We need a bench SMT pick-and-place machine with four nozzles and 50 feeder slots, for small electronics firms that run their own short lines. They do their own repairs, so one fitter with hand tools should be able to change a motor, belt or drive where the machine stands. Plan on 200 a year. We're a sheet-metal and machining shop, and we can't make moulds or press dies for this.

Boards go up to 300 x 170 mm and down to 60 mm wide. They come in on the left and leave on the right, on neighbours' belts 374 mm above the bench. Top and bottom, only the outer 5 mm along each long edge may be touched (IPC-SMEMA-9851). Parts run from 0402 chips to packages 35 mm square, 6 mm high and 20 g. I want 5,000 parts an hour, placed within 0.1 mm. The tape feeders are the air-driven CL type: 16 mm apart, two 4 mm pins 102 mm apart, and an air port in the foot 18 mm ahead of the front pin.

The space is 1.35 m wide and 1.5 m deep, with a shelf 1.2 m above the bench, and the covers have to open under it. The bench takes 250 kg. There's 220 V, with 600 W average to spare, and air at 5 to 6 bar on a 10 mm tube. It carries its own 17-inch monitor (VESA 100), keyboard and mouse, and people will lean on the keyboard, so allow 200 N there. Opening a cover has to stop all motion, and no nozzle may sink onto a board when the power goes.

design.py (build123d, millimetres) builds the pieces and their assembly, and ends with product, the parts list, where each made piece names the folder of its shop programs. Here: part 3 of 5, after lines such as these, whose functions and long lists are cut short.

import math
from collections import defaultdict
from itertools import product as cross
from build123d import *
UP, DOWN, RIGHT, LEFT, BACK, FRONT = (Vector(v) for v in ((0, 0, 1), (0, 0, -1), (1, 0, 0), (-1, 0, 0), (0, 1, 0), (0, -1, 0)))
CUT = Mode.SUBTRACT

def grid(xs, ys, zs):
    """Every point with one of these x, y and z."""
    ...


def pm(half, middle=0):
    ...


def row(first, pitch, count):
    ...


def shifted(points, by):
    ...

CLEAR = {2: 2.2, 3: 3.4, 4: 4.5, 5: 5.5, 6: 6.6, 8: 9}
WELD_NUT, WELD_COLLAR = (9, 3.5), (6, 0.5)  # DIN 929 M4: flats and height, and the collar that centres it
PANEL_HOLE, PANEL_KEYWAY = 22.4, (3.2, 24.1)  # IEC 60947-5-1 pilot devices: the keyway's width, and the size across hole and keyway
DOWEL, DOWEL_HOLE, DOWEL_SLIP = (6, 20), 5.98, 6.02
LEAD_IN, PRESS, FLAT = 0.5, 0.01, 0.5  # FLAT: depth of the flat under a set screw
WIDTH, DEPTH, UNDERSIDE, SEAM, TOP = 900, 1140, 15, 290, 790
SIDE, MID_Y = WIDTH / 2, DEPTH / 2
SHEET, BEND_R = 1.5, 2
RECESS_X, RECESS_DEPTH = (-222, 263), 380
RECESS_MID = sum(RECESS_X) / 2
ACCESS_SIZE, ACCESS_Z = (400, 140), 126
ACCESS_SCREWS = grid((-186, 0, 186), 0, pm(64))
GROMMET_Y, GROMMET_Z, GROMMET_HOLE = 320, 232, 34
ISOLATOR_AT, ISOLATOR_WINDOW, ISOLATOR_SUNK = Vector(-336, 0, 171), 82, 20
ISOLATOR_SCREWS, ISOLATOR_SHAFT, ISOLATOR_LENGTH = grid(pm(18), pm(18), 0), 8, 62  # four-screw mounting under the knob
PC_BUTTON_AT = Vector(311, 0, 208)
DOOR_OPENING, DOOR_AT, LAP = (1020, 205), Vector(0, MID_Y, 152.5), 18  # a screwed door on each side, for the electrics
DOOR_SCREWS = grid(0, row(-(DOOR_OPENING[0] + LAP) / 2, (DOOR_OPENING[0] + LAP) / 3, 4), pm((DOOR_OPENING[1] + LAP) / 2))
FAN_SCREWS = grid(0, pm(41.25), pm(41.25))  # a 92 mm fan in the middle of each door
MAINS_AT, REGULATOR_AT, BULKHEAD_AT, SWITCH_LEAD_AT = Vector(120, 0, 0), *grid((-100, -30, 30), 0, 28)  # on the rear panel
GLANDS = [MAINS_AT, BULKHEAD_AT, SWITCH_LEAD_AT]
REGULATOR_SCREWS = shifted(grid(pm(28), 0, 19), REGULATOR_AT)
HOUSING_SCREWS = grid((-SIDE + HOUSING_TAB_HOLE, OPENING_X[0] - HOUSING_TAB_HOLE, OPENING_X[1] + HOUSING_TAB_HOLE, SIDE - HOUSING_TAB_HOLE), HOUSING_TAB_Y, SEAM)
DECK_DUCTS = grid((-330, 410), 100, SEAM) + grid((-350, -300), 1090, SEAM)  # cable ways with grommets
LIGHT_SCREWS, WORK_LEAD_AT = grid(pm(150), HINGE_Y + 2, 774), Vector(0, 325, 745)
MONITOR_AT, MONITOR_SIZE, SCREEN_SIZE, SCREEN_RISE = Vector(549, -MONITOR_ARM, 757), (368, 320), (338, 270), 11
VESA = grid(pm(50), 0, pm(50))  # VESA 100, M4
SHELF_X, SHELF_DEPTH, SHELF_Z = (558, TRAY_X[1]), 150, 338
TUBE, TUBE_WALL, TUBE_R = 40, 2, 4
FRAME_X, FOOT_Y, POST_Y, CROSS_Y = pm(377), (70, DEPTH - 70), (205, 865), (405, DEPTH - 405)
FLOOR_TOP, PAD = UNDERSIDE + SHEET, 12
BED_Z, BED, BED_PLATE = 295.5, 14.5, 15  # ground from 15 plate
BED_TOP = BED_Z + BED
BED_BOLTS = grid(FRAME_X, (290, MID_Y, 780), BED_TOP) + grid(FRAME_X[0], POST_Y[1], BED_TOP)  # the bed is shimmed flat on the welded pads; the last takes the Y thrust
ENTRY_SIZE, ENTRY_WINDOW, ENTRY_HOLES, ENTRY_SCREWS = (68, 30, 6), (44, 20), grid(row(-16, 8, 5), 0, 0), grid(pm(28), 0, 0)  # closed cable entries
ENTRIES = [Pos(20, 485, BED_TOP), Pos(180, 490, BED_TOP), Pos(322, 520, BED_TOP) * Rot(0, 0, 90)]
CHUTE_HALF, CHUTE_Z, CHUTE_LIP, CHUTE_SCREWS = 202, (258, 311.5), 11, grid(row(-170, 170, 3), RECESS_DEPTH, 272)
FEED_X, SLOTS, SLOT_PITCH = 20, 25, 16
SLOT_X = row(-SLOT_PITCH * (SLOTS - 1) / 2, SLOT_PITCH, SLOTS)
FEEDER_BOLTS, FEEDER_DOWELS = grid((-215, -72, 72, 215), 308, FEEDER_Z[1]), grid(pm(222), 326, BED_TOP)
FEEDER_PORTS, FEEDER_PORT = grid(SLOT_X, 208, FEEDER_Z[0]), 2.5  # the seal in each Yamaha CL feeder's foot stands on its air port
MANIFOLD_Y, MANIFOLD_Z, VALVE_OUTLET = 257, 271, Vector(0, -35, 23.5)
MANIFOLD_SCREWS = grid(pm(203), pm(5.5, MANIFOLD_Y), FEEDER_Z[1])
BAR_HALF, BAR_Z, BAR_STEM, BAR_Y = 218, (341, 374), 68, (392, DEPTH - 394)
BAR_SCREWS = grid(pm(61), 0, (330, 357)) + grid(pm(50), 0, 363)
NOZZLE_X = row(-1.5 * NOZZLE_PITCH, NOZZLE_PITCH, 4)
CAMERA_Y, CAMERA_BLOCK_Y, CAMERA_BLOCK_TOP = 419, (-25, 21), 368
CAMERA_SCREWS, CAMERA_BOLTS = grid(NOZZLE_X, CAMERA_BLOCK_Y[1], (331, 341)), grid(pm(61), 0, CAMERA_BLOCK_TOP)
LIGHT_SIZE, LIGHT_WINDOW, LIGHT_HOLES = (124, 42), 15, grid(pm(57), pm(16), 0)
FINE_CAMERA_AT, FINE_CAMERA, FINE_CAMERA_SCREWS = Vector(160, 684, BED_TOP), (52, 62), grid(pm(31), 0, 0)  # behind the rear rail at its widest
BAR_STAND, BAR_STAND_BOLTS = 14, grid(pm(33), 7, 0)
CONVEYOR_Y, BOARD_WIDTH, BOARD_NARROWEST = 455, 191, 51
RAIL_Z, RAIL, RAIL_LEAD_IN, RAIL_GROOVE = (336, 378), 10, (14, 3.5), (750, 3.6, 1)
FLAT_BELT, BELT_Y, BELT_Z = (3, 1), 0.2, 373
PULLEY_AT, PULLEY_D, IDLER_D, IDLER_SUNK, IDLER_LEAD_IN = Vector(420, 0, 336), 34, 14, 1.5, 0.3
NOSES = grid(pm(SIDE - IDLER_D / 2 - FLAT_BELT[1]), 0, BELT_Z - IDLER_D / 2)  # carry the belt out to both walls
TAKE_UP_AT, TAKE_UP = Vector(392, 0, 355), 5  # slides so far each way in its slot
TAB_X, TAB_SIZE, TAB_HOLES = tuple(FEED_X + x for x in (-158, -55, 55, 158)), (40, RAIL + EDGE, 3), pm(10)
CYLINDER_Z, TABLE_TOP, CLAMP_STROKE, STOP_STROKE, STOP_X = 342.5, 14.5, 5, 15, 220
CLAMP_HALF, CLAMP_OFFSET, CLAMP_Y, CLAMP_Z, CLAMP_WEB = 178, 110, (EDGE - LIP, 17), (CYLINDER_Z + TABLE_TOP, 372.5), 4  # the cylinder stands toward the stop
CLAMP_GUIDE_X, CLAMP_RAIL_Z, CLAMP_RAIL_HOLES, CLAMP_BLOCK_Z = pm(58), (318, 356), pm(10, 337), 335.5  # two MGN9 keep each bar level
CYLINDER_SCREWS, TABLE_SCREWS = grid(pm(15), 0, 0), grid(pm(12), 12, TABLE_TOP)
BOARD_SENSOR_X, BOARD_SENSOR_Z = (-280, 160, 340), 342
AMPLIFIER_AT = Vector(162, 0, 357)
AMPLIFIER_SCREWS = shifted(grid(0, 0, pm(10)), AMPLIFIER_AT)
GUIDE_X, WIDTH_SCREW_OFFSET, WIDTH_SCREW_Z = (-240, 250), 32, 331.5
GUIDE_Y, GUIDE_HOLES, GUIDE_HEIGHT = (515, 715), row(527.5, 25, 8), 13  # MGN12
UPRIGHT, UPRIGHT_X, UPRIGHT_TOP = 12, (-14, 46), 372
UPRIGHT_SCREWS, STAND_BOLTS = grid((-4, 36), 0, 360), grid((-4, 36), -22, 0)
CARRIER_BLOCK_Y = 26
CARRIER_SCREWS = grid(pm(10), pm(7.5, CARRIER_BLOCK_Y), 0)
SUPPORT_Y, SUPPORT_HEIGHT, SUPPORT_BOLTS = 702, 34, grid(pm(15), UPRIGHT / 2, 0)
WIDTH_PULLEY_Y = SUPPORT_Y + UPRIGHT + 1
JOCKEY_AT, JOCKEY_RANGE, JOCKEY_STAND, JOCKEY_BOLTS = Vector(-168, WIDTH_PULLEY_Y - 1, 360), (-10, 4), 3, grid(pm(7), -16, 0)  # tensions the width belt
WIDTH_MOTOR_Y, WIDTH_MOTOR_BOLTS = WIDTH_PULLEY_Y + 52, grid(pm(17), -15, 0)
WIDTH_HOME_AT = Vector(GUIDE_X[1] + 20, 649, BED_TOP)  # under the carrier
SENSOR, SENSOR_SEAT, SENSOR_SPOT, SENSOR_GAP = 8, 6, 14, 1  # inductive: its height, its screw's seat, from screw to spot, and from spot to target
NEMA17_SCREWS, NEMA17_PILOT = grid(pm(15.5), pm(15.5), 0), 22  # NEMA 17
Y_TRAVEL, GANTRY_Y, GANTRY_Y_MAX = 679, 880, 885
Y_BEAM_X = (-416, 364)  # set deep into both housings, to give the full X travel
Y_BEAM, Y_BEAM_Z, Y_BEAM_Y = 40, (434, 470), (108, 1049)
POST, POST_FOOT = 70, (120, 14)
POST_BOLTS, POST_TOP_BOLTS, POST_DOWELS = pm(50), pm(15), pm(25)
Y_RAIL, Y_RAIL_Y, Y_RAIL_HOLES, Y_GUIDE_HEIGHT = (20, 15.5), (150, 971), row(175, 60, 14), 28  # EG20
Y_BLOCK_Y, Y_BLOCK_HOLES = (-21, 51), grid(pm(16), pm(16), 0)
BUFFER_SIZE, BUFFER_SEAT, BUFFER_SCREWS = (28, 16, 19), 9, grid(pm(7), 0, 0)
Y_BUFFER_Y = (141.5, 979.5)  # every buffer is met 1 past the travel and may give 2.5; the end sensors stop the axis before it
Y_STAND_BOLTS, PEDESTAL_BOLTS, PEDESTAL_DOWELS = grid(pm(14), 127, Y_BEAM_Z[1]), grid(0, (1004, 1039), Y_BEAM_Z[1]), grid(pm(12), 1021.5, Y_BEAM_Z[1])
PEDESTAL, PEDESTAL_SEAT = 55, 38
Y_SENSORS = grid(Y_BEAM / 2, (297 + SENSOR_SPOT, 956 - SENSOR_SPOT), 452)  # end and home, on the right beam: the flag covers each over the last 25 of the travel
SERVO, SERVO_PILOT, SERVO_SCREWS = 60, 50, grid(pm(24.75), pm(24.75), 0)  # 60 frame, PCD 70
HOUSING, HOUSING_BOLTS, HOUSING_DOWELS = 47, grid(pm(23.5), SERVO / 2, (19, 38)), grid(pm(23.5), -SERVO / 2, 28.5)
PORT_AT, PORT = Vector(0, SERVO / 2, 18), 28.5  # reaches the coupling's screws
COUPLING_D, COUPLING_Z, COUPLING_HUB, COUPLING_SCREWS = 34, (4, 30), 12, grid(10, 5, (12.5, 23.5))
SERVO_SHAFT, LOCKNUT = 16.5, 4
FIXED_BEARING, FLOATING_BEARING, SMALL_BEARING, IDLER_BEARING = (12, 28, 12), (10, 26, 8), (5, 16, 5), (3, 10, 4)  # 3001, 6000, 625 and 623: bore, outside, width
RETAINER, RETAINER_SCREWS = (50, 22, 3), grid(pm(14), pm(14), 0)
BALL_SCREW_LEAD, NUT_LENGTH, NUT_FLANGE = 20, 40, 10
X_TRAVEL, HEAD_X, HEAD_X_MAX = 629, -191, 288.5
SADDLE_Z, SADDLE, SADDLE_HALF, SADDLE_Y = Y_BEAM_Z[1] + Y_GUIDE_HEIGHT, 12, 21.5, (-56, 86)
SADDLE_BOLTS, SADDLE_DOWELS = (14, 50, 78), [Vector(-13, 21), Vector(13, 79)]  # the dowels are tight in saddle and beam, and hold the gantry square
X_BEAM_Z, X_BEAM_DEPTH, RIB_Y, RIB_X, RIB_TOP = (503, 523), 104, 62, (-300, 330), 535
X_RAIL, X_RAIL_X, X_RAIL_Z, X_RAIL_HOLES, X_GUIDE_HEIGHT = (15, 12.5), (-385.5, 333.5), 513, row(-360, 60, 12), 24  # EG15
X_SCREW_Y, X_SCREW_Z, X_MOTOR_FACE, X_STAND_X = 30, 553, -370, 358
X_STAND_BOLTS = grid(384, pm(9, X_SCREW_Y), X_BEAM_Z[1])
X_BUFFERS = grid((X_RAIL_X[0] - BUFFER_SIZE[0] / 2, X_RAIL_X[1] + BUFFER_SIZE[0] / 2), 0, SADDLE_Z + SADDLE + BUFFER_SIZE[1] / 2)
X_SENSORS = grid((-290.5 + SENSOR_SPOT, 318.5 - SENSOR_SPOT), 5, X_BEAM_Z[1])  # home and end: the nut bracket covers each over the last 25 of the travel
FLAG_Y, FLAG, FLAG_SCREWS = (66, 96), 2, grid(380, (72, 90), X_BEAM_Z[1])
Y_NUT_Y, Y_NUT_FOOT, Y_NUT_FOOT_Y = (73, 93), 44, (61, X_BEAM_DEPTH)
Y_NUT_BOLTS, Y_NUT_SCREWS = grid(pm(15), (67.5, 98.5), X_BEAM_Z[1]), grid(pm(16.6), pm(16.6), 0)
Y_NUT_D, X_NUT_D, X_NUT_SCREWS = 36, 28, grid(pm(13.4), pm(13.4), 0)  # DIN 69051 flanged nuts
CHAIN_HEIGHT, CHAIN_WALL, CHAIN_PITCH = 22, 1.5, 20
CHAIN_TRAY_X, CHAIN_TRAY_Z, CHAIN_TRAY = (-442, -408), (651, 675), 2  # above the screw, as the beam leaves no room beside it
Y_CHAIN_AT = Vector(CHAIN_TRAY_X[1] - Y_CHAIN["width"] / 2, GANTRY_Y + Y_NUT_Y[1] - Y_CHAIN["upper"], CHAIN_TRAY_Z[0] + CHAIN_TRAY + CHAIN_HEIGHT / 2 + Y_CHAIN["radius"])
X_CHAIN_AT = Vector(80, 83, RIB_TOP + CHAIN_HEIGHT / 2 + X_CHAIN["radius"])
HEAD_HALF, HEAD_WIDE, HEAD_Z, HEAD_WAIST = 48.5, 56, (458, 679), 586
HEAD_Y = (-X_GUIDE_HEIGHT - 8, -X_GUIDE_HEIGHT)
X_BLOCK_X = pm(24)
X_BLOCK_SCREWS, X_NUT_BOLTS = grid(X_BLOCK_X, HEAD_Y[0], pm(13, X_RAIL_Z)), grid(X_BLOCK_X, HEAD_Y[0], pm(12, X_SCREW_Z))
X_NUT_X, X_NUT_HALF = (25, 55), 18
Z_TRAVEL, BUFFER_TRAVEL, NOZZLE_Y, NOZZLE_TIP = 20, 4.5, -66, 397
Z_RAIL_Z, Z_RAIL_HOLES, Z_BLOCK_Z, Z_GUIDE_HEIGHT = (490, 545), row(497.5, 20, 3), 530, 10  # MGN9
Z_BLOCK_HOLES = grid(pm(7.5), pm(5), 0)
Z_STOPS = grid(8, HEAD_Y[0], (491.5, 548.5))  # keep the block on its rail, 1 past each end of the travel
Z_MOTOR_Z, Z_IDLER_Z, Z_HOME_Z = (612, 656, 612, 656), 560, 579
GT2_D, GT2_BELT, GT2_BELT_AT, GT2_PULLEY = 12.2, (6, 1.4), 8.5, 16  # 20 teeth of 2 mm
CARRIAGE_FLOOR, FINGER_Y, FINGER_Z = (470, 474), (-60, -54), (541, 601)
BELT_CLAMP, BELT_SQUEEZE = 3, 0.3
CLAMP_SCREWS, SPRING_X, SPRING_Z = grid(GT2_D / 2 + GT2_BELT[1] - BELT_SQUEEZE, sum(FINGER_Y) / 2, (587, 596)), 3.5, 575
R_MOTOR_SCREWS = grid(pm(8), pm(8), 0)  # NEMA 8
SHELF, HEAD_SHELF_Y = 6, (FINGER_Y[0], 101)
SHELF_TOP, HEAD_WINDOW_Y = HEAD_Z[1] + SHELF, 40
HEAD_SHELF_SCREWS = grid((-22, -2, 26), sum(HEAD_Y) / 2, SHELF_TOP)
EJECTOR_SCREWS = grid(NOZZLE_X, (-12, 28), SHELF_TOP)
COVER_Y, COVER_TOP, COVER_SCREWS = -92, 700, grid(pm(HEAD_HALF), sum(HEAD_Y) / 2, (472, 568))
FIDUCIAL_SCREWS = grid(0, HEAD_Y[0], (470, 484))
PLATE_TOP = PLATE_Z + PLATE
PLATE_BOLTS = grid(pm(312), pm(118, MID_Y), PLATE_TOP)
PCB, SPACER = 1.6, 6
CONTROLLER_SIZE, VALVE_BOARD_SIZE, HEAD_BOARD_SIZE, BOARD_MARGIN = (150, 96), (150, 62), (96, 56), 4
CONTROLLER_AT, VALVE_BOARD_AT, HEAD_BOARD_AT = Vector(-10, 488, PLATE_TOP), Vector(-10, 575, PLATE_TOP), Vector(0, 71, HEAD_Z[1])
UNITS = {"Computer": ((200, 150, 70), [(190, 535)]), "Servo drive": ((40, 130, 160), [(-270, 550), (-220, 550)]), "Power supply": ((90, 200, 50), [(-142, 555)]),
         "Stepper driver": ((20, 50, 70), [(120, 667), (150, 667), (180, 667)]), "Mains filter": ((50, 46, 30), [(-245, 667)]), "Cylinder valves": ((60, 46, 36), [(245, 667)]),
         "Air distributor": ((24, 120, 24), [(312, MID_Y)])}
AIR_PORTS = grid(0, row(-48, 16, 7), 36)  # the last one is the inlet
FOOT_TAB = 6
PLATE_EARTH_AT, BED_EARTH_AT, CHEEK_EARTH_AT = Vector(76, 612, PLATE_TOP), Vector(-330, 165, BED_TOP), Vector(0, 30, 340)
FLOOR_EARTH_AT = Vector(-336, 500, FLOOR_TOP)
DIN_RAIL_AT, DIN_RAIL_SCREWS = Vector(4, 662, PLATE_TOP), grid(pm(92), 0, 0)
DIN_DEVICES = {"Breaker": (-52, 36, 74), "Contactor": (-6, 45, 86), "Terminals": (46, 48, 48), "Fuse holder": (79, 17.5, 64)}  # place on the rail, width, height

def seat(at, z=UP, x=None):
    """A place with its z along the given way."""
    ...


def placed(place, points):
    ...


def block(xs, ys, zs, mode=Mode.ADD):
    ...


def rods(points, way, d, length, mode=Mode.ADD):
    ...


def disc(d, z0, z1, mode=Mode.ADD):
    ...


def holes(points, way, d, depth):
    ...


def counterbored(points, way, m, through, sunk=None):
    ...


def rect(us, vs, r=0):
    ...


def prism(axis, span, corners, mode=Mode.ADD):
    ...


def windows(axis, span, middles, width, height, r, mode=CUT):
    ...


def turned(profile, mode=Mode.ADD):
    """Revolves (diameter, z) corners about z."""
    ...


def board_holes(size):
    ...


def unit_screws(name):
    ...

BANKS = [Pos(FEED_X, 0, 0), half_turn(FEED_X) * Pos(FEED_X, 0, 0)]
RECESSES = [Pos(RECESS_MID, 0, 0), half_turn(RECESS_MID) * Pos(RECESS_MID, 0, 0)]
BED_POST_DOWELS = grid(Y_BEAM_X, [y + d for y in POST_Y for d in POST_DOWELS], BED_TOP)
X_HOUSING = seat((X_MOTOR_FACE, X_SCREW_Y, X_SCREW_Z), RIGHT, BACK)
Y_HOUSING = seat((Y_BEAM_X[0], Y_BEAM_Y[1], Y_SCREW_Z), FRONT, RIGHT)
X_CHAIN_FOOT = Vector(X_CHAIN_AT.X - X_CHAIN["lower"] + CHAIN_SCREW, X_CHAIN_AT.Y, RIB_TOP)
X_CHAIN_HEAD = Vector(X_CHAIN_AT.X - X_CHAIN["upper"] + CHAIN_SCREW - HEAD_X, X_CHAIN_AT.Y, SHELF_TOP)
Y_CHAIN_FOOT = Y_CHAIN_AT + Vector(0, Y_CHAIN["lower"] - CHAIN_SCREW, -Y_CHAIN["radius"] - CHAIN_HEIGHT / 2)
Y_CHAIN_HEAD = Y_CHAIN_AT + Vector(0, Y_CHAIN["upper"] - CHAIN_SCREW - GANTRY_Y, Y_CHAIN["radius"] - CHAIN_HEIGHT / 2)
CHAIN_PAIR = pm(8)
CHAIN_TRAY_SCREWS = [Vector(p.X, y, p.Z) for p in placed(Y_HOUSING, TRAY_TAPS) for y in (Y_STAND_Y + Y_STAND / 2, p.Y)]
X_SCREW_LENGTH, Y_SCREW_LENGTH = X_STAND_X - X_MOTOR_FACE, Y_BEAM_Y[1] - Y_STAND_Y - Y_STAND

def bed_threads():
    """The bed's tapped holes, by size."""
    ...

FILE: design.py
def make_hood_switch():
    with BuildPart() as part:
        prism("z", (0, 10), rect(pm(10), pm(15), 2))
        holes(grid(0, pm(9), 0), UP, CLEAR[3], 10)
    return part.part


def make_work_light():
    with BuildPart() as part:
        prism("x", pm(190), rect((0, 18), pm(6), 2))
        holes(grid([p.X for p in LIGHT_SCREWS], 0, 0), BACK, 3, 8)
    return part.part


# Switches, tower and console: z out of the panel

def panel_device(head):
    turned([(0, -46), (21, -46), (21, -16), (22, -16), (22, 0), *head])
    block(pm(PANEL_KEYWAY[0] / 2 - 0.1), (0, PANEL_KEYWAY[1] - PANEL_HOLE / 2 - 0.2), (0.2 - SHEET, 0))


def make_lamp():
    with BuildPart() as part:
        panel_device([(29, 0), (29, 8), (23, 9), (22, 14, 3), (0, 15)])
    return part.part


def make_selector():
    with BuildPart() as part:
        panel_device([(30, 0), (30, 8), (27, 10), (24, 10), (24, 13), (0, 13)])
        windows("z", (13, 26), [(0, 0)], 24, 7, 3, Mode.ADD)
    return part.part


def make_stop_button():
    with BuildPart() as part:
        panel_device([(29, 0), (29, 9), (20, 10), (20, 18), (40, 19), (40, 28, 2), (24, 32), (0, 33)])
    return part.part


def make_isolator_body():
    with BuildPart() as part:
        windows("z", (-ISOLATOR_LENGTH - SHEET, -SHEET), [(0, 0)], 52, 52, 3, Mode.ADD)
        block(pm(ISOLATOR_SHAFT / 2), pm(ISOLATOR_SHAFT / 2), (-SHEET, 20))
        holes([(0, 0, 20)], DOWN, 3, 10)
        holes(shifted(ISOLATOR_SCREWS, DOWN * SHEET), DOWN, 4, 10)
    return part.part


def make_isolator_plate():
    with BuildPart() as part:
        windows("z", (0, 6), [(0, 0)], ISOLATOR_WINDOW - 4, ISOLATOR_WINDOW - 4, 5, Mode.ADD)
        disc(14, 0, 6, CUT)
        counterbored(shifted(ISOLATOR_SCREWS, UP * 6), DOWN, 4, 6, 2.5)
    return part.part


def make_isolator_knob():
    with BuildPart() as part:
        turned([(0, 6), (64, 6), (64, 20), (58, 20), (58, 14), (0, 14)])
        prism("z", (14, 32), [(-29, -3, 2), (0, -8, 20), (29, -5, 3), (29, 5, 3), (0, 8, 20), (-29, 3, 2)])
        block(pm(ISOLATOR_SHAFT / 2), pm(ISOLATOR_SHAFT / 2), (6, 20), CUT)
        counterbored([(0, 0, 32)], DOWN, 3, 12, 9)
    return part.part


def make_pc_button():
    with BuildPart() as part:
        turned([(0, -20), (12, -20), (12, 0), (15, 0), (13, 2), (9, 2), (9, 3.5), (0, 3.5)])
    return part.part


def make_tower_base():
    with BuildPart() as part:
        turned([(7, -12), (16, -12), (16, 0), (21, 0), (21, 12), (23, 13), (23, 19), (20, 20), (20, 26), (30, 32), (30, 68), (0, 68), (0, 20), (7, 20)])
    return part.part


def make_tower_tier(height):
    with BuildPart() as part:
        disc(30, 0, height)
    return part.part


def make_monitor():
    (width, height), face = MONITOR_SIZE, 58
    with BuildPart() as part:
        windows("z", (face - 26, face), [(0, 0)], width, height, 4, Mode.ADD)
        with BuildSketch(Plane.XY):
            RectangleRounded(200, 170, 15)
        with BuildSketch(Plane.XY.offset(face - 26)):
            RectangleRounded(width - 60, height - 50, 15)
        loft()
        windows("z", (face - 5, face), [(0, SCREEN_RISE)], *(v + 3 for v in SCREEN_SIZE), 1)
        windows("z", (face, face + 1.5), [(x, 14 - height / 2) for x in row(-48, 24, 5)], 23, 5, 2, Mode.ADD)  # keys
        windows("z", (face - 1, face), list(cross(pm(110), row(7 - height / 2, 3, 3))), 30, 1.5, 0.5)  # speakers
        holes([(p.X, p.Z, 0) for p in VESA], UP, 4, 10)
    return part.part


def make_screen():
    with BuildPart() as part:
        windows("z", (53, 55), [(0, SCREEN_RISE)], *SCREEN_SIZE, 1, Mode.ADD)
    return part.part


def make_keyboard():
    unit = 18.6
    rows = [[1] * 15, [1] * 13 + [2], [1.5] + [1] * 12 + [1.5], [1.75] + [1] * 11 + [2.25], [2.25] + [1] * 10 + [2.75], [1.25] * 3 + [6.25] + [1.25] * 4]
    with BuildPart() as part:
        prism("x", pm(218), [(0, 0), (140, 0), (140, 22, 3), (0, 17, 3)])
        with BuildSketch(Plane.XY.offset(16)):
            for k, keys in enumerate(rows):
                y = 122 - k * unit - 6 * (k > 0)
                middles = [(sum(keys[:i]) + key / 2, key) for i, key in enumerate(keys)]
                middles += [(15.8 + i, 1) for i in range(3) if k in (0, 1, 2, 5) or (k, i) == (4, 1)] + [(19.1 + i, 1) for i in range(4) if k]
                for middle, key in middles:
                    with Locations((middle * unit - 210, y)):
                        Rectangle(key * unit - 4, unit - 4)
        extrude(amount=12)
    return part.part


def make_mouse():
    with BuildPart() as part:
        for z, x, length, width in ((0, 0, 106, 58), (8, 0, 112, 62), (20, 4, 98, 56), (31, 9, 66, 40), (37, 11, 24, 16)):
            with BuildSketch(Plane.XY.offset(z)):
                with Locations((x, 0)):
                    Ellipse(length / 2, width / 2)
        loft()
    return part.part


def make_mouse_pad():
    with BuildPart() as part:
        windows("z", (0, 3), [(0, 0)], SHELF_X[1] - SHELF_X[0] - 8, SHELF_DEPTH - 4, 8, Mode.ADD)
    return part.part


# Electrics and air

def make_unit(name):
    (width, length, height), _ = UNITS[name]
    with BuildPart() as part:
        block(pm(width / 2), pm(length / 2), (0, height))
        block(pm(min(width / 2, 20)), pm(length / 2 + 2 * FOOT_TAB), (0, 2))
        holes(grid(0, pm(length / 2 + FOOT_TAB), 0), UP, CLEAR[4], 2)
        windows("z", (height - 4, height), [(x, -length / 8) for x in row(6 - width / 2, 8, int(width // 8) - (width > 30))], 3, length / 2, 1)  # vents
        block(pm(width / 2 - 3), (length / 2 - 12, length / 2 - 2), (height, height + 6))  # terminals
    return part.part


def make_distributor():
    (width, length, height), _ = UNITS["Air distributor"]
    with BuildPart() as part:
        block(pm(width / 2), pm(length / 2), (0, height))
        block(pm(width / 2), pm(length / 2 + 2 * FOOT_TAB), (0, 2))
        holes(grid(0, pm(length / 2 + FOOT_TAB), 0), UP, CLEAR[4], 2)
        rods(AIR_PORTS, DOWN, 13, AIR_PORTS[0].Z - height)  # push-in fittings
        holes(AIR_PORTS[:-1], DOWN, 6, 14)
        holes(AIR_PORTS[-1:], DOWN, 8, 14)
    return part.part


def make_din_rail():
    half = [(13.5, 0), (13.5, 6.5), (17.5, 6.5), (17.5, 7.5), (12.5, 7.5), (12.5, 1)]  # EN 60715 TH35
    with BuildPart() as part:
        prism("x", pm(100), half + [(-u, v) for u, v in half[::-1]])
        holes(DIN_RAIL_SCREWS, UP, CLEAR[4], 1)
    return part.part


def make_din_device(name):
    _, width, height = DIN_DEVICES[name]
    half = [(17, 6.5), (17.5, 6.5), (17.5, 7.5)]
    with BuildPart() as part:
        prism("x", pm(width / 2), [(-38, 7.5), (38, 7.5), (38, 0.65 * height), (22, 0.65 * height), (22, height), (-22, height), (-22, 0.65 * height), (-38, 0.65 * height)])
        for way in (-1, 1):
            prism("x", pm(width / 2), [(u * way, v) for u, v in half + [(19, 7.5), (19, 4.5), (17.8, 4.5)]])
    return part.part


def make_fan():
    with BuildPart() as part:
        windows("z", (0, 25), [(0, 0)], 92, 92, 5, Mode.ADD)
        disc(88, 0, 25, CUT)
        disc(36, 2, 25)
        with Locations((0, 0, 13)):
            with PolarLocations(30.5, 7):
                Box(28, 22, 1.5, rotation=(35, 0, 0))
        holes([(p.Y, p.Z, 0) for p in FAN_SCREWS], UP, 4, 25)
    return part.part


def make_regulator():
    with BuildPart() as part:
        block(pm(35), (-2, 0), (-12, 26))
        block(pm(20), (-44, 0), pm(18))
        rods([(0, -23, 18)], UP, 28, 26)  # knob
        rods([(0, -23, -18)], DOWN, 32, 66)  # bowl
        rods([(0, -44, 0)], FRONT, 38, 20)  # gauge and pressure switch
        rods([(-36, -23, 0)], RIGHT, 17, 72)
        for way, tube in ((LEFT, 10), (RIGHT, 8)):
            holes([way * 36 + FRONT * 23], -way, tube, 14)  # push-in fittings
        holes(shifted(REGULATOR_SCREWS, -REGULATOR_AT), FRONT, CLEAR[4], 2)
    return part.part


# Assembly: each call places copies, gives them to a body and adds a step to the order

places, bodies, order, joins = defaultdict(list), defaultdict(list, frame=[]), [], []
joints, couples, drives, loops, springs, stops, tools = [], [], [], [], [], [], []
steps = [order]
HERE = Location()
GANTRY = Pos(0, GANTRY_Y, 0)
HEAD = Pos(HEAD_X, GANTRY_Y, 0)


def copy(piece, place, body):
    places[piece].append(place)
    bodies[body].append(name := f"{piece}-{len(places[piece])}")
    return name


def step(names, way, travel, **more):
    steps[-1].append({"put": names, **(more if "in_place" in more or "path" in more else {"from": tuple(way), "travel": travel, **more})})
    return names


def put(piece, where=HERE, body="frame", way=UP, travel=100, **more):
    names = step([copy(piece, p, body) for p in (where if isinstance(where, list) else [where])], way, travel, **more)
    return names if isinstance(where, list) else names[0]


def put_unit(parts, where, way, travel=100, **more):
    """The parts of one bought unit, as (piece, body) or (piece, body, place within the unit)."""
    return step([copy(piece, where * (within[0] if within else HERE), body) for piece, body, *within in parts], way, travel, **more)


def screw(kind, m, length, points, way, body="frame", frame=HERE, then=()):
    """Screws whose heads bear at the points, with their shanks along way; then is the rest of the way out, where they are shut in."""
    out = turn(frame, -way)
    return put(f"{kind} screw M{m}x{length}", [seat(p, out) for p in placed(frame, points)], body, out, length + 2, **(moves(out * (length + 2), *then) if then else {}))


def moves(*vectors):
    return {"path": [tuple(v) for v in vectors]}


def clinch(m, points, out, sheet, body="frame", frame=HERE):
    """Clinch nuts that stand out of the sheet's far face."""
    join(put(f"Clinch nut M{m}", [frame * seat(p, out) for p in points], body, turn(frame, out), 5), sheet, "press")


def dowels(points, tight_in, body="frame", frame=HERE):
    """Upright dowels with their middles at the points."""
    join(put("Dowel", [Pos(p + DOWN * DOWEL[1] / 2) for p in placed(frame, points)], body, UP, 30), tight_in, "press")


def home_sensor(place, body, spacer=0):
    """An inductive sensor with its spot toward the place's y."""
    out = turn(place, UP)
    if spacer:
        put(f"Spacer {spacer}", place, body, out, 10)
    put("Home sensor", place * Pos(0, 0, spacer), body, out, 20)
    screw("Button", 3, {0: 12, 3: 14, 4: 16}[spacer], [UP * (spacer + SENSOR_SEAT)], DOWN, body, place)


def buffers(seats, body):
    for place in seats:
        put("Buffer", place, body, turn(place, UP), 60)
        screw("Cap", 5, 20, shifted(BUFFER_SCREWS, UP * BUFFER_SEAT), DOWN, body, place)


def turn(frame, way):
    return Vector([round(v, 6) for v in (frame * Pos(way)).position - frame.position])


def join(names, others, how):
    joins.extend([a, b, how] for a in ([names] if isinstance(names, str) else names) for b in ([others] if isinstance(others, str) else others))


def begin(group):
    steps[-1].append({"group": group, "steps": []})
    steps.append(steps[-1][-1]["steps"])


def finish(way, travel, **more):
    steps.pop()
    step(["@" + steps[-1][-1]["group"]], way, travel, **more)


def joint(name, kind, on, at, axis, span=None, **more):
    joints.append({"name": name, "type": kind, "on": on, "moves": name, "at": tuple(at), "axis": tuple(axis), **({"range": list(span)} if span else {}), **more})


def drive(name, by, rated, peak, speed):
    drives.append({"joint": name, "by": by, "rated": rated, "peak": peak, "speed": speed, "brake": False})


def bearing(size, place, outer_body, inner_body, way, travel=20):
    return put_unit([(f"Bearing {size} outer", outer_body), (f"Bearing {size} inner", inner_body)], place, way, travel)


def earth(place, length, then=()):
    """An earth wire's lug under a screw of its own."""
    put("Earth lug", place, **moves(turn(place, UP) * 10, *then))
    screw("Cap", 4, length, [UP * 1.5], DOWN, frame=place, then=then)


def fit_cabinet():
    floor = put("Floor", Pos(0, 0, UNDERSIDE))
    middle = FLOOR_TOP + TUBE / 2
    sills = put("Sill tube", [seat((x, FOOT_Y[0] + TUBE / 2, middle), BACK, DOWN) for x in FRAME_X])
    join(sills, floor, "weld")
    for k, name in enumerate(put("Foot block", [Pos(p) for p in grid(FRAME_X, FOOT_Y, FLOOR_TOP)])):
        join(name, sills[k // 2], "weld")
    join(put("Cross tube", [seat((FRAME_X[0] + TUBE / 2, y, middle), RIGHT, DOWN) for y in CROSS_Y]), sills, "weld")
    legs = put("Leg tube", [Pos(p) for p in grid(FRAME_X, POST_Y, FLOOR_TOP + TUBE)])
    high = BED_Z - PAD - TUBE / 2
    tops = put("Top tube", [seat((x, POST_Y[0] - TUBE / 2, high), BACK, UP) for x in FRAME_X])
    for k, leg in enumerate(legs):
        join(leg, [sills[k // 2], tops[k // 2]], "weld")
    for y, out in zip(POST_Y, (FRONT, BACK)):
        for cap, tube in zip(put("Tube cap", [seat(Vector(x, y, high) + out * TUBE / 2, out) for x in FRAME_X], way=out, travel=10), tops):
            join(cap, tube, "weld")
    join(put("Cross tube", [seat((FRAME_X[0] + TUBE / 2, y, high), RIGHT, UP) for y in CROSS_Y]), tops, "weld")
    for p, pad in zip(BED_BOLTS, put("Pad", [Pos(p.X, p.Y, BED_Z - PAD) for p in BED_BOLTS])):
        join(pad, tops[p.X > 0], "weld")
    join(put("Pad", [Pos(p.X, p.Y, FLOOR_TOP) for p in PLATE_BOLTS]), floor, "weld")
    join(put("Weld nut", Pos(FLOOR_EARTH_AT)), floor, "weld")
    recesses = []
    for k, end in enumerate(RECESSES, 1):
        begin(f"recess {k}")
        recesses.append(put("Recess wall", end))
        clinch(4, shifted(ACCESS_SCREWS, (0, RECESS_DEPTH + SHEET, ACCESS_Z)) + shifted(CHUTE_SCREWS, BACK * SHEET), BACK, recesses[-1], frame=end)
        finish(turn(end, FRONT), RECESS_DEPTH + 10)
    join(recesses, floor, "weld")
    begin("left wall")
    left = put("Left lower wall")
    join(put("Isolator pocket", Pos(ISOLATOR_AT), way=BACK, travel=30), left, "weld")
    clinch(4, shifted(DOOR_SCREWS, DOOR_AT + LEFT * (SIDE - SHEET)), RIGHT, left)
    finish(LEFT, 250)
    begin("right wall")
    right = put("Right lower wall")
    clinch(4, shifted(DOOR_SCREWS, DOOR_AT + RIGHT * (SIDE - SHEET)), LEFT, right)
    finish(RIGHT, 200)
    join([left, right], [floor, *recesses], "weld")
    begin("deck")
    deck = put("Deck", Pos(0, 0, SEAM))
    join(deck, [left, right, *recesses], "weld")
    clinch(5, shifted(HOUSING_SCREWS, DOWN * SHEET), DOWN, deck)
    finish(UP, 50)
    put("Foot", [Pos(p) for p in grid(FRAME_X, FOOT_Y, 0)], way=DOWN, travel=60)
    put("Large grommet", [Pos(p) for p in DECK_DUCTS], travel=10)
    earth(Pos(FLOOR_EARTH_AT + UP * WELD_NUT[1]), 6, [RIGHT * 40, UP * 320])
    isolator = seat(ISOLATOR_AT + BACK * ISOLATOR_SUNK, FRONT)
    put("Isolator body", isolator, **moves(BACK * 70, LEFT * 160))
    put("Isolator plate", isolator, way=FRONT, travel=40)
    screw("Button", 4, 12, shifted(ISOLATOR_SCREWS, UP * 3.5), DOWN, frame=isolator)
    put("Isolator knob", isolator, way=FRONT, travel=40)
    screw("Button", 3, 10, [UP * 23], DOWN, frame=isolator)
    put("PC button", seat(PC_BUTTON_AT, FRONT), way=FRONT, travel=30)
    put("Panel nut M12", seat(PC_BUTTON_AT + BACK * SHEET, BACK), **moves(BACK * 100, RIGHT * 160))
    fit_electrics()
    for end, panel in zip(RECESSES, ("Access panel", "Supply panel")):
        for x, out in ((RECESS_X[0], RIGHT), (RECESS_X[1], LEFT)):
            put("Large grommet", end * seat((x - RECESS_MID, GROMMET_Y, GROMMET_Z), out), way=turn(end, out), travel=10)
        face = end * Pos(0, RECESS_DEPTH, ACCESS_Z)
        begin(panel)
        name = put(panel, face)
        if panel == "Supply panel":
            fit_supply(name, face)
        finish(turn(end, FRONT), RECESS_DEPTH + 10)
        screw("Button", 4, 8, shifted(ACCESS_SCREWS, FRONT * SHEET), BACK, frame=face)


def fit_supply(name, face):
    clinch(4, REGULATOR_SCREWS, BACK, name, frame=face)
    put("Regulator", face * Pos(REGULATOR_AT + FRONT * SHEET), way=BACK)
    screw("Button", 4, 8, shifted(REGULATOR_SCREWS, FRONT * (SHEET + 2)), BACK, frame=face)
    put("Gland", [face * seat(p + FRONT * SHEET, FRONT) for p in GLANDS], way=BACK, travel=20)
    put("Panel nut M16", [face * seat(p, BACK) for p in GLANDS], way=FRONT, travel=10)


def fit_board(piece, size, place, body="frame"):
    """A board on four spacers; place lies on what carries it."""
    out = turn(place, UP)
    put("Spacer 6", [place * Pos(p) for p in board_holes(size)], body, out, 10)
    put(piece, place * Pos(0, 0, SPACER), body, out, 30)
    screw("Cap", 3, 12, shifted(board_holes(size), UP * (SPACER + PCB)), DOWN, body, place)


def fit_electrics():
    begin("electrics")
    put("Electrics plate")
    for name, (_, middles) in UNITS.items():
        put(name, [Pos(x, y, PLATE_TOP) for x, y in middles])
        screw("Cap", 4, 6, shifted(unit_screws(name), UP * 2), DOWN)
    fit_board("Controller board", CONTROLLER_SIZE, Pos(CONTROLLER_AT))
    fit_board("Valve board", VALVE_BOARD_SIZE, Pos(VALVE_BOARD_AT))
    earth(seat(PLATE_EARTH_AT, UP, LEFT), 6)
    rail = put("DIN rail", Pos(DIN_RAIL_AT))
    screw("Cap", 4, 6, shifted(DIN_RAIL_SCREWS, DIN_RAIL_AT + UP), DOWN)
    join([put(name, Pos(DIN_RAIL_AT + RIGHT * x)) for name, (x, *_) in DIN_DEVICES.items()], rail, "snap")
    finish(None, 0, **moves(UP * 32, LEFT * 800))  # over the sill and through the left door
    screw("Cap", 8, 12, PLATE_BOLTS, DOWN)


def fit_bed():
    bed = put("Bed")
    screw("Cap", 8, 25, BED_BOLTS, DOWN)
    earth(seat(BED_EARTH_AT, UP, LEFT), 12)
    dowels(BED_POST_DOWELS, bed)
    for entry in ENTRIES:
        put("Cable entry", entry)
        screw("Button", 4, 12, shifted(ENTRY_SCREWS, UP * ENTRY_SIZE[2]), DOWN, frame=entry)
    for end in RECESSES:
        put("Tape chute", end)
        screw("Button", 4, 6, shifted(CHUTE_SCREWS, FRONT * SHEET), BACK, frame=end)
    put("Fine camera", Pos(FINE_CAMERA_AT))
    screw("Cap", 4, 12, shifted(FINE_CAMERA_SCREWS, FINE_CAMERA_AT + UP * 4), DOWN)
    cameras = Pos(FEED_X, CAMERA_Y, 0)
    put("Camera block", cameras)
    screw("Cap", 5, 30, shifted(CAMERA_BOLTS, DOWN * 38), DOWN, frame=cameras)
    put("Row camera", [cameras * Pos(x, 0, 0) for x in NOZZLE_X])
    screw("Button", 3, 14, CAMERA_SCREWS, FRONT, frame=cameras)
    light = cameras * Pos(0, 0, CAMERA_BLOCK_TOP)
    put("Spacer 1", [light * Pos(p) for p in LIGHT_HOLES])
    put("Light board", light * Pos(0, 0, 1))
    put("Spacer 3", [light * Pos(p + UP * (1 + PCB)) for p in LIGHT_HOLES])
    put("Diffuser", light * Pos(0, 0, 4 + PCB))
    put("Light cover", light * Pos(0, 0, 6 + PCB))
    screw("Button", 3, 14, shifted(LIGHT_HOLES, UP * (6 + PCB + SHEET)), DOWN, frame=light)
    rear_bar = Pos(FEED_X, BAR_Y[1], 0) * Rot(0, 0, 180)
    put("Bar stand", rear_bar)
    screw("Cap", 5, 20, shifted(BAR_STAND_BOLTS, UP * (BED_TOP + 10)), DOWN, frame=rear_bar)
    fit_conveyor()
    front_bar = Pos(FEED_X, BAR_Y[0], 0)
    begin("front bar")
    clinch(3, shifted(AMPLIFIER_SCREWS, BACK * 2), BACK, put("Number bar", front_bar), frame=front_bar)
    finish(UP, 100)
    put("Number bar", rear_bar * Pos(0, -2, 0))
    for bar in (front_bar, rear_bar * Pos(0, -2, 0)):
        screw("Button", 3, 8, BAR_SCREWS, BACK, frame=bar)
    put("Amplifier", Pos(AMPLIFIER_AT + Vector(FEED_X, BAR_Y[0], 0)), way=FRONT, travel=30)
    screw("Cap", 3, 12, shifted(AMPLIFIER_SCREWS, (FEED_X, BAR_Y[0] - 7, 0)), BACK)
    for k, bank in enumerate(BANKS, 1):
        dowels(FEEDER_DOWELS, bed, frame=bank)
        begin(f"feeder bank {k}")
        put("Feeder plate", bank)
        put("Elbow", [bank * Pos(p) for p in FEEDER_PORTS], way=DOWN, travel=10)
        put_unit([("Manifold", "frame")] + [("Feeder valve", "frame", Pos(x, 0, 0)) for x in SLOT_X], bank * Pos(0, MANIFOLD_Y, MANIFOLD_Z), turn(bank, BACK), 130)
        screw("Cap", 4, 25, shifted(MANIFOLD_SCREWS, DOWN * 4.5), DOWN, frame=bank)
        finish(UP, 100)
        screw("Cap", 6, 16, shifted(FEEDER_BOLTS, DOWN * 6.5), DOWN, frame=bank)


def fit_cylinder(name, pieces, stroke, place, body):
    parts = put_unit(list(zip(pieces, (body, name))), place, turn(place, BACK), 40)
    screw("Cap", 3, 25, shifted(CYLINDER_SCREWS, BACK * 20), FRONT, body, place)
    joint(name, "slide", body, place.position, UP, (0, stroke))
    drive(name, parts, 34, 42, 100)  # at 5 and 6 bar, less the return spring


def fit_idler(name, place, body, length):
    """An idler on its bearing and screw; place lies on the floor of its pocket."""
    out = turn(place, UP)
    put("Washer M3", place, body, out, 10)
    begin(name)
    wheel = put("Belt idler", place * Pos(0, 0, 0.5), name)
    join(bearing(623, place * Pos(0, 0, 0.5), name, body, -out)[0], wheel, "press")
    finish(out, 30)
    screw("Button", 3, length, [UP * (0.5 + IDLER_BEARING[2])], DOWN, body, place)
    joint(name, "hinge", body, place.position, BACK)
    return wheel


def fit_rail(name, y, inward, body):
    """One conveyor rail with its belt, motor, clamp and tabs, built on the bench."""
    at = lambda x, off, z: Vector(x, y, z) + inward * off
    face = lambda p, off=0: seat(at(p.X, off, p.Z), inward, LEFT * inward.Y)
    pulley, clamp, facing = f"{name} belt", f"{name} clamp", Rot(0, 0, 90 - 90 * inward.Y)
    begin(f"{name} rail")
    put(f"{name.title()} rail", Pos(0, y, 0), body)
    motor = face(PULLEY_AT, -RAIL)
    by = put_unit([("Stepper", body), ("Stepper shaft", pulley)], motor, -inward, 40)
    screw("Cap", 3, 10, shifted(NEMA17_SCREWS, UP * (RAIL - 3.5)), DOWN, body, motor)
    wheel = put("Belt pulley", face(PULLEY_AT, 0.5), pulley, inward, 30)
    screw("Set", 3, 5, [at(PULLEY_AT.X, 10, PULLEY_AT.Z + 7.5 - FLAT)], DOWN, pulley)
    joint(pulley, "hinge", body, motor.position, BACK)
    drive(pulley, by, 0.25, 0.4, 660)
    idlers = {f"{name} {kind}": (p, length) for kind, p, length in (("entry idler", NOSES[0], 10), ("exit idler", NOSES[1], 10), ("take-up", TAKE_UP_AT, 16))}
    others = [fit_idler(idler, face(p, -IDLER_SUNK), body, length) for idler, (p, length) in idlers.items()]
    put("Nut M3", seat(at(TAKE_UP_AT.X, -RAIL, TAKE_UP_AT.Z), -inward, UP), body, -inward, 10)
    belt = put("Conveyor belt", seat(at(0, BELT_Y + FLAT_BELT[0] * (inward.Y > 0), 0), FRONT), body, in_place="wound")
    for idler, other in zip(idlers, others):
        couples.append({"follows": idler, "drive": pulley, "between": [other, wheel], "belt": belt, **({"crossed": True} if other == others[-1] else {})})
    for x in CLAMP_GUIDE_X:
        guide = face(Vector(FEED_X + x, 0, 0))
        put("Clamp rail", guide, body, inward, 30)
        screw("Cap", 3, 8, grid(0, CLAMP_RAIL_HOLES, 3), DOWN, body, guide)
        put("Clamp block", guide * Pos(0, CLAMP_BLOCK_Z, 0), clamp, DOWN, 40)
    cylinder = Pos(at(FEED_X + CLAMP_OFFSET, 0, CYLINDER_Z)) * facing
    fit_cylinder(clamp, ("Cylinder", "Cylinder table"), CLAMP_STROKE, cylinder, body)
    if body == "frame":
        stop = Pos(at(STOP_X, 0, CYLINDER_Z))
        fit_cylinder("board stop", ("Stop cylinder", "Stop table"), STOP_STROKE, stop, body)
        put("Stop pin", stop * Pos(TABLE_SCREWS[0]), "board stop")
        screw("Cap", 3, 6, [TABLE_SCREWS[0] + UP * 3], DOWN, "board stop", stop)
        put("Board sensor", [face(p) for p in grid(BOARD_SENSOR_X, 0, BOARD_SENSOR_Z)], way=BACK, travel=30)
        screw("Button", 3, 20, [at(x, 12, BOARD_SENSOR_Z) for x in BOARD_SENSOR_X], FRONT)
    put("Clamp bar", Pos(at(FEED_X, 0, 0)) * facing, clamp, inward, 40)
    screw("Cap", 3, 10, [p for x in CLAMP_GUIDE_X for p in placed(face(Vector(FEED_X + x, 0, CLAMP_BLOCK_Z), CLAMP_Y[1]), Z_BLOCK_HOLES)], -inward, clamp)
    screw("Button", 3, 8, shifted(TABLE_SCREWS, UP * CLAMP_WEB), DOWN, clamp, cylinder)
    put("Board tab", [Pos(at(x, 0, RAIL_Z[1])) * facing for x in TAB_X], body)
    screw("Flat", 3, 8, [at(x + d, -RAIL / 2, RAIL_Z[1] + TAB_SIZE[2]) for x in TAB_X for d in TAB_HOLES], DOWN, body)
    finish(UP, 100)
    for x in GUIDE_X:
        screw("Cap", 4, 20, shifted(UPRIGHT_SCREWS, at(x, -RAIL - UPRIGHT, 0)), inward, body)

def fit_conveyor():
    front, rear, wheels = CONVEYOR_Y - RAIL, CONVEYOR_Y + BOARD_WIDTH + RAIL, []
    joint("width", "slide", "frame", (GUIDE_X[1], rear, BED_TOP + 8), BACK, (BOARD_NARROWEST - BOARD_WIDTH, 0))
    home_sensor(Pos(WIDTH_HOME_AT), "frame", 4)
    for side, x in zip(("left", "right"), GUIDE_X):
        body, axis = f"{side} width screw", lambda y: seat((x + WIDTH_SCREW_OFFSET, y, WIDTH_SCREW_Z), BACK, LEFT)
        put("Width rail", Pos(x, 0, BED_TOP))
        screw("Cap", 3, 10, grid(x, GUIDE_HOLES, BED_TOP + 3.5), DOWN)
        put("Width block", Pos(x, rear + CARRIER_BLOCK_Y, BED_TOP), "width", BACK, 60)
        put("Rail carrier", Pos(x, rear, 0), "width")
        screw("Cap", 3, 10, shifted(CARRIER_SCREWS, (x, rear, BED_TOP + GUIDE_HEIGHT + 8)), DOWN, "width")
        stand = put("Rail stand", Pos(x, front, 0))
        screw("Cap", 5, 20, shifted(STAND_BOLTS, (x, front, BED_TOP + 10)), DOWN)
        outer, inner = bearing(625, axis(front - 5), "frame", body, BACK)
        lead, nut = put_unit([("Lead screw", body), ("Lead nut", "width", Pos(0, 0, rear + UPRIGHT - front))], axis(front), BACK, 260)
        screw("Cap", 3, 10, grid(pm(8), 0, 3.5), DOWN, "width", axis(rear + UPRIGHT))
        begin(f"{side} support")
        support = put("Screw support", Pos(x + WIDTH_SCREW_OFFSET, SUPPORT_Y, 0))
        far_outer, far_inner = bearing(625, axis(SUPPORT_Y), "frame", body, FRONT)
        finish(BACK, 60)
        screw("Cap", 4, 45, shifted(SUPPORT_BOLTS, (x + WIDTH_SCREW_OFFSET, SUPPORT_Y, BED_TOP + SUPPORT_HEIGHT)), DOWN)
        joins.extend([[outer, stand, "press"], [far_outer, support, "press"], [inner, lead, "press"], [far_inner, lead, "press"]])
        wheels.append(put("Toothed pulley", axis(WIDTH_PULLEY_Y), body, BACK, 40))
        screw("Set", 3, 5, [Vector(0, 7.5 - FLAT, 4)], FRONT, body, axis(WIDTH_PULLEY_Y))
        joint(body, "hinge", "frame", axis(front).position, BACK)
        couples.append({"follows": body, "drive": "width", "ratio": -180, "between": [lead, nut], "unit": True})
    begin("jockey")
    put("Jockey stand", Pos(JOCKEY_AT.X, JOCKEY_AT.Y, 0))
    _, jockey = put_unit([("Idler sleeve", "frame"), ("Idler wheel", "jockey")], seat(JOCKEY_AT, BACK), BACK, 30)
    screw("Cap", 3, 25, [JOCKEY_AT + BACK * 18], FRONT)
    put("Nut M3", seat(JOCKEY_AT + FRONT * JOCKEY_STAND, FRONT), way=FRONT, travel=10)
    finish(UP, 100)
    screw("Cap", 4, 12, shifted(JOCKEY_BOLTS, (JOCKEY_AT.X, JOCKEY_AT.Y, BED_TOP + JOCKEY_STAND)), DOWN)
    belt = put("Width belt", seat((0, WIDTH_PULLEY_Y + GT2_BELT_AT + GT2_BELT[0], 0), FRONT), in_place="wound")
    joint("jockey", "hinge", "frame", JOCKEY_AT, BACK)
    couples.append({"follows": "jockey", "drive": body, "between": [jockey, wheels[1]], "belt": belt})
    put("Small coupling", axis(WIDTH_PULLEY_Y + 18), body, BACK, 20)
    begin("width motor")
    put("Width motor mount", Pos(x + WIDTH_SCREW_OFFSET, WIDTH_MOTOR_Y, 0))
    motor = seat(axis(WIDTH_MOTOR_Y + 3).position, FRONT)
    drive("width", put_unit([("Stepper", "frame"), ("Stepper shaft", body)], motor, BACK, 40), 230, 370, 10)
    screw("Cap", 3, 10, shifted(NEMA17_SCREWS, UP * 6), DOWN, frame=motor)
    finish(BACK, 30)
    screw("Cap", 4, 12, shifted(WIDTH_MOTOR_BOLTS, (x + WIDTH_SCREW_OFFSET, WIDTH_MOTOR_Y, BED_TOP + 2.5)), DOWN)
    screw("Set", 3, 5, grid(0, 7.5 - FLAT, (5, 20)), FRONT, body, axis(WIDTH_PULLEY_Y + 18))
    fit_rail("front", CONVEYOR_Y, BACK, "frame")
    fit_rail("rear", CONVEYOR_Y + BOARD_WIDTH, FRONT, "width")


def fit_housing(axis, place, body, base):
    """The motor housing with its double-row bearing."""
    dowels(HOUSING_DOWELS, base, body, place)
    begin(f"{axis} housing")
    housing = put("Motor housing", place, body)
    bearing(3001, place * Pos(0, 0, HOUSING - FIXED_BEARING[2]), body, f"{axis} screw", turn(place, UP))
    put("Retainer", place * Pos(0, 0, HOUSING), body, turn(place, UP), 20)
    screw("Flat", 3, 10, shifted(RETAINER_SCREWS, UP * (HOUSING + RETAINER[2])), DOWN, body, place)
    finish(UP, 80)
    screw("Cap", 5, 60, shifted(HOUSING_BOLTS, FRONT * 10), FRONT, body, place)
    return housing


def fit_screw(axis, housing, place, body, carried, nut_at, length, nut_screws, m, force):
    """A ball screw with its locknut, coupling and servo. Its far bearing is pressed on first, by the inner ring, with the bare screw standing on an anvil."""
    out, rotor, name = turn(place, UP), f"{axis} screw", axis.upper()
    begin(rotor)
    shaft, nut = put_unit([(f"{name} ball screw", rotor), (f"{name} ball nut", carried, Pos(0, 0, nut_at))], place, out, length)
    join(bearing(6000, place * Pos(0, 0, length), body, rotor, out)[1], shaft, "press")
    finish(out, length)
    screw("Cap", m, 16, shifted(nut_screws, UP * (nut_at + NUT_FLANGE - m - 0.5)), DOWN, carried, place)
    put("Locknut", place * Pos(0, 0, HOUSING - FIXED_BEARING[2] - LOCKNUT), rotor, -out, 60)
    coupling = put("Coupling", place, rotor, -out, 60)
    by = put_unit([(f"{name} servo", body), (f"{name} servo shaft", rotor)], place, -out, 50)
    screw("Cap", 5, 16, shifted(SERVO_SCREWS, DOWN * 7), UP, body, place)
    screw("Cap", 3, 12, COUPLING_SCREWS, FRONT, rotor, place)
    join(coupling, [shaft, by[1]], "clamp")
    join(put("Port plug", place * seat(PORT_AT, BACK), body, UP, 10), housing, "press")
    joint(rotor, "hinge", body, place.position, out)
    couples.append({"follows": rotor, "drive": carried, "ratio": -360 / BALL_SCREW_LEAD * (out.X + out.Y), "between": [shaft, nut], "unit": True})
    drive(carried, by, force, 3 * force, 1000)


def fit_gantry():
    low, top = Y_BEAM_Z
    feet, left = grid(Y_BEAM_X, POST_Y, BED_TOP), Pos(Y_BEAM_X[0], 0, 0)
    posts = [put("Knee post" if k == 1 else "Post", Pos(p)) for k, p in enumerate(feet)]
    screw("Cap", 8, 25, shifted(bed_threads()[8], UP * POST_FOOT[1]), DOWN)
    for p, name in zip(feet, posts):
        dowels([Vector(p.X, p.Y, low)], name)
    for side, x in zip(("Left", "Right"), Y_BEAM_X):
        beam = put(f"{side} Y beam", Pos(x, 0, 0))
        screw("Cap", 6, 35, grid(x, [y + d for y in POST_Y for d in POST_TOP_BOLTS], top - 12), DOWN)
        if side == "Left":
            dowels(PEDESTAL_DOWELS, beam, frame=left)
            pedestal = put("Pedestal", left)
            screw("Cap", 8, 90, shifted(PEDESTAL_BOLTS, UP * PEDESTAL_SEAT), DOWN, frame=left)
        else:
            for p, way in zip(Y_SENSORS, (UP, DOWN)):
                home_sensor(seat(p + RIGHT * x, RIGHT, way), "frame")
        put("Y rail", Pos(x, 0, top))
        screw("Cap", 5, 16, grid(x, Y_RAIL_HOLES, top + 7), DOWN)
        for y, nipple in zip(Y_BLOCK_Y[::-1], (180, 0)):
            put("Y block", Pos(x, GANTRY_Y + y, top) * Rot(0, 0, nipple), "gantry", FRONT, 900)
        buffers([Pos(x, y, top) for y in Y_BUFFER_Y], "frame")
    x_beam = fit_x_beam()
    fit_screw("y", fit_housing("y", Y_HOUSING, "frame", pedestal), Y_HOUSING, "frame", "gantry", Y_BEAM_Y[1] - GANTRY_Y - Y_NUT_Y[0], Y_SCREW_LENGTH, Y_NUT_SCREWS, 5, 360)
    put("Y end stand", left, way=FRONT, travel=40)
    screw("Cap", 5, 20, shifted(Y_STAND_BOLTS, UP * 10), DOWN, frame=left)
    fit_x_drive(x_beam)
    put("Spacer 6", [Pos(p) for p in CHAIN_TRAY_SCREWS])
    begin("chain tray")
    clinch(3, shifted(grid(CHAIN_PAIR, 0, -CHAIN_TRAY), Y_CHAIN_FOOT), DOWN, put("Chain tray"))
    finish(LEFT, 60)
    screw("Button", 3, 14, shifted(CHAIN_TRAY_SCREWS, UP * (SPACER + CHAIN_TRAY)), DOWN)
    fit_head()
    for name, place, feet, ends in (("Y chain", Pos(Y_CHAIN_AT) * Rot(0, 0, -90), shifted(grid(CHAIN_PAIR, 0, 0), Y_CHAIN_FOOT) + shifted(grid(CHAIN_PAIR, GANTRY_Y, 0), Y_CHAIN_HEAD), ("frame", "gantry")),
                                    ("X chain", GANTRY * Pos(X_CHAIN_AT), shifted(grid(0, pm(8, GANTRY_Y), 0), X_CHAIN_FOOT) + shifted(grid(HEAD_X, pm(8, GANTRY_Y), 0), X_CHAIN_HEAD), ("gantry", "head"))):
        put(name, place, ends[0], UP if name == "Y chain" else BACK, 130)
        for body, pair in zip(ends, (feet[:2], feet[2:])):
            screw("Button", 3, 6, shifted(pair, UP * CHAIN_WALL), DOWN, body)


def fit_x_beam():
    top = X_BEAM_Z[1]
    saddles = put("Saddle", [Pos(x, GANTRY_Y, SADDLE_Z) for x in Y_BEAM_X], "gantry")
    screw("Cap", 5, 12, [p for x in Y_BEAM_X for y in Y_BLOCK_Y for p in shifted(Y_BLOCK_HOLES, (x, y, SADDLE_Z + SADDLE - 5.5))], DOWN, "gantry", GANTRY)
    begin("x beam")
    beam = put("X beam", GANTRY, "gantry")
    on_face = lambda x: GANTRY * seat((x, 0, X_RAIL_Z), FRONT, DOWN)
    put("X rail", on_face(0), "gantry", FRONT)
    screw("Cap", 4, 16, grid(X_RAIL_HOLES, -7.2, X_RAIL_Z), BACK, "gantry", GANTRY)
    for x in X_BLOCK_X:
        put("X block", on_face(HEAD_X + x), "head", RIGHT, 640)
    finish(UP, 100)
    screw("Cap", 5, 16, grid(Y_BEAM_X, SADDLE_BOLTS, top - 5.5), DOWN, "gantry", GANTRY)
    for x, saddle in zip(Y_BEAM_X, saddles):
        dowels(shifted(SADDLE_DOWELS, (x, 0, SADDLE_Z + SADDLE)), [saddle, beam], "gantry", GANTRY)
    buffers([GANTRY * seat(p, FRONT) for p in X_BUFFERS], "gantry")
    for p, way in zip(X_SENSORS, (BACK, FRONT)):
        home_sensor(GANTRY * seat(p, UP, way), "gantry", 3)
    put("Sensor flag", GANTRY, "gantry")
    screw("Button", 3, 8, shifted(FLAG_SCREWS, UP * FLAG), DOWN, "gantry", GANTRY)
    left = GANTRY * Pos(Y_BEAM_X[0], 0, 0)
    put("Y nut bracket", left, "gantry")
    screw("Cap", 6, 55, shifted(Y_NUT_BOLTS, UP * Y_NUT_FOOT), DOWN, "gantry", left)
    return beam


def fit_x_drive(beam):
    housing = fit_housing("x", GANTRY * X_HOUSING, "gantry", beam)
    put("Head plate", HEAD, "head", FRONT)
    screw("Cap", 4, 8, shifted(X_BLOCK_SCREWS, BACK * 4.2), BACK, "head", HEAD)
    put("X nut bracket", HEAD, "head", BACK, 10)
    screw("Cap", 4, 12, shifted(X_NUT_BOLTS, BACK * 4.2), BACK, "head", HEAD)
    fit_screw("x", housing, GANTRY * X_HOUSING, "gantry", "head", HEAD_X + X_NUT_X[1] - X_MOTOR_FACE, X_SCREW_LENGTH, X_NUT_SCREWS, 4, 180)
    put("X end stand", GANTRY, "gantry", RIGHT, 50)
    screw("Cap", 5, 20, shifted(X_STAND_BOLTS, UP * 10), DOWN, "gantry", GANTRY)


def fit_spindle(k, x):
    """One Z slide with its belt drive, and the R motor and nozzle that it carries."""
    z, r, front, rear, motor_z = f"z{k}", f"r{k}", HEAD_Y[0], HEAD_Y[1], Z_MOTOR_Z[k - 1]
    lane = HEAD * Pos(x, 0, 0)
    face = lambda y, height: lane * seat((0, y, height), FRONT)
    put("Z rail", face(front, 0), "head", FRONT)
    screw("Cap", 3, 8, grid(0, front - 3, Z_RAIL_HOLES), BACK, "head", lane)
    put("Z block", face(front, Z_BLOCK_Z), z, DOWN, 80)
    put("Spacer 3", [lane * seat(p, FRONT) for p in Z_STOPS], "head", FRONT)
    screw("Cap", 3, 10, shifted(Z_STOPS, FRONT * 3), BACK, "head", lane)
    home_sensor(face(front, Z_HOME_Z), "head")
    wheel = put("Toothed pulley", face(front - 1, motor_z), f"{z} pulley", FRONT)
    screw("Set", 3, 5, [Vector(0, 7.5 - FLAT, 4)], FRONT, f"{z} pulley", face(front - 1, motor_z))
    _, idler = put_unit([("Idler sleeve", "head"), ("Idler wheel", f"{z} idler")], face(front, Z_IDLER_Z), FRONT)
    screw("Cap", 3, 25, [Vector(0, front - 18, Z_IDLER_Z)], BACK, "head", lane)
    belt = put("Short Z belt" if k % 2 else "Long Z belt", face(front - 1 - GT2_BELT_AT, 0), "head", in_place="wound")
    carriage = put("Z carriage", lane, z, FRONT)
    screw("Cap", 3, 8, shifted(Z_BLOCK_HOLES, UP * 5), DOWN, z, face(front - Z_GUIDE_HEIGHT, Z_BLOCK_Z))
    put("Belt clamp", lane, z, FRONT)
    screw("Button", 3, 10, shifted(CLAMP_SCREWS, RIGHT * BELT_CLAMP), LEFT, z, lane)
    axis = lane * Pos(0, NOZZLE_Y, 0)
    motor = axis * seat((0, 0, CARRIAGE_FLOOR[1]), DOWN)
    drive(r, put_unit([("R motor", z), ("R shaft", r)], motor, UP, path=[[0, 0, 18], [0, -60, 0]]), 0.02, 0.03, 3600)
    screw("Cap", 2, 8, shifted(R_MOTOR_SCREWS, UP * CARRIAGE_FLOOR[0]), UP, z, axis)
    put("Rotary joint", axis * Pos(0, 0, CARRIAGE_FLOOR[1] + 40), r, UP, path=[[0, 0, 7], [0, -60, 0]])
    holder = put_unit([("Nozzle holder", r), ("Holder plunger", f"buffer {k}")], axis, DOWN, 20)
    nozzle = put("Small nozzle" if k < 3 else "Large nozzle", axis, f"buffer {k}", DOWN, 15)
    join(nozzle, holder[1], "press")  # sprung balls in the plunger hold the nozzle, which pulls out by hand
    joint(z, "slide", "head", face(front - 5, Z_BLOCK_Z).position, UP, (-Z_TRAVEL, 0))
    joint(f"{z} pulley", "hinge", "head", face(front, motor_z).position, BACK)
    joint(f"{z} idler", "hinge", "head", face(front, Z_IDLER_Z).position, BACK)
    joint(r, "hinge", z, motor.position, UP, (-180, 180))
    joint(f"buffer {k}", "slide", r, axis.position + UP * 447, UP, (0, BUFFER_TRAVEL), holds_by=holder)
    couples.append({"follows": f"{z} pulley", "drive": z, "ratio": -360 / 40, "between": [wheel, carriage], "belt": belt})
    couples.append({"follows": f"{z} idler", "drive": f"{z} pulley", "between": [idler, wheel], "belt": belt})
    tools.append({"on": nozzle, "at": tuple(axis.position + UP * NOZZLE_TIP), "payload_kg": 0.02})  # with a large nozzle, which holds 0.64 N; a small one is for chips up to 0.17 g


def fit_head():
    front, rear = HEAD_Y
    put("Fiducial camera", HEAD * Pos(0, rear, 0), "head", DOWN, 50)
    screw("Cap", 3, 8, shifted(FIDUCIAL_SCREWS, BACK * 3.5), BACK, "head", HEAD)
    for k, (x, z) in enumerate(zip(NOZZLE_X, Z_MOTOR_Z), 1):
        motor = HEAD * seat((x, rear, z), FRONT)
        drive(f"z{k}", put_unit([("Z motor", "head"), ("Z motor shaft", f"z{k} pulley")], motor, BACK), 35, 60, 400)
        screw("Cap", 3, 12, shifted(NEMA17_SCREWS, UP * (rear - front)), DOWN, "head", motor)
    for k, x in enumerate(NOZZLE_X, 1):
        fit_spindle(k, x)
    begin("head shelf")
    put("Head shelf", HEAD, "head")
    fit_board("Head board", HEAD_BOARD_SIZE, HEAD * seat(HEAD_BOARD_AT, DOWN), "head")
    for x in NOZZLE_X:
        put("Ejector", HEAD * Pos(x, 0, SHELF_TOP), "head")
    screw("Cap", 3, 20, shifted(EJECTOR_SCREWS, UP * 14), DOWN, "head", HEAD)
    finish(UP, 60)
    screw("Cap", 3, 10, HEAD_SHELF_SCREWS, DOWN, "head", HEAD)
    for k, x in enumerate(NOZZLE_X, 1):
        low, high = placed(HEAD, grid(x + SPRING_X, FINGER_Y[0] - 4.5, (SPRING_Z, HEAD_Z[1] + SHELF / 2)))
        posts = (("head", high), (f"z{k}", low))
        for body, p in posts:
            put("Nut M3", seat(p + BACK * 4.5, FRONT), body, FRONT, 40)  # locks the spring's post
        springs.append({"copy": put("Z spring", Pos(low), "head", FRONT, 40), "from": ["head", tuple(high)], "to": [f"z{k}", tuple(low)]})
        for body, p in posts:
            screw("Button", 3, 10, [p + FRONT * 0.5], BACK, body)
    put("Head cover", HEAD, "head", FRONT)
    screw("Button", 3, 6, shifted(COVER_SCREWS[:2], LEFT * SHEET), RIGHT, "head", HEAD)
    screw("Button", 3, 6, shifted(COVER_SCREWS[2:], RIGHT * SHEET), LEFT, "head", HEAD)
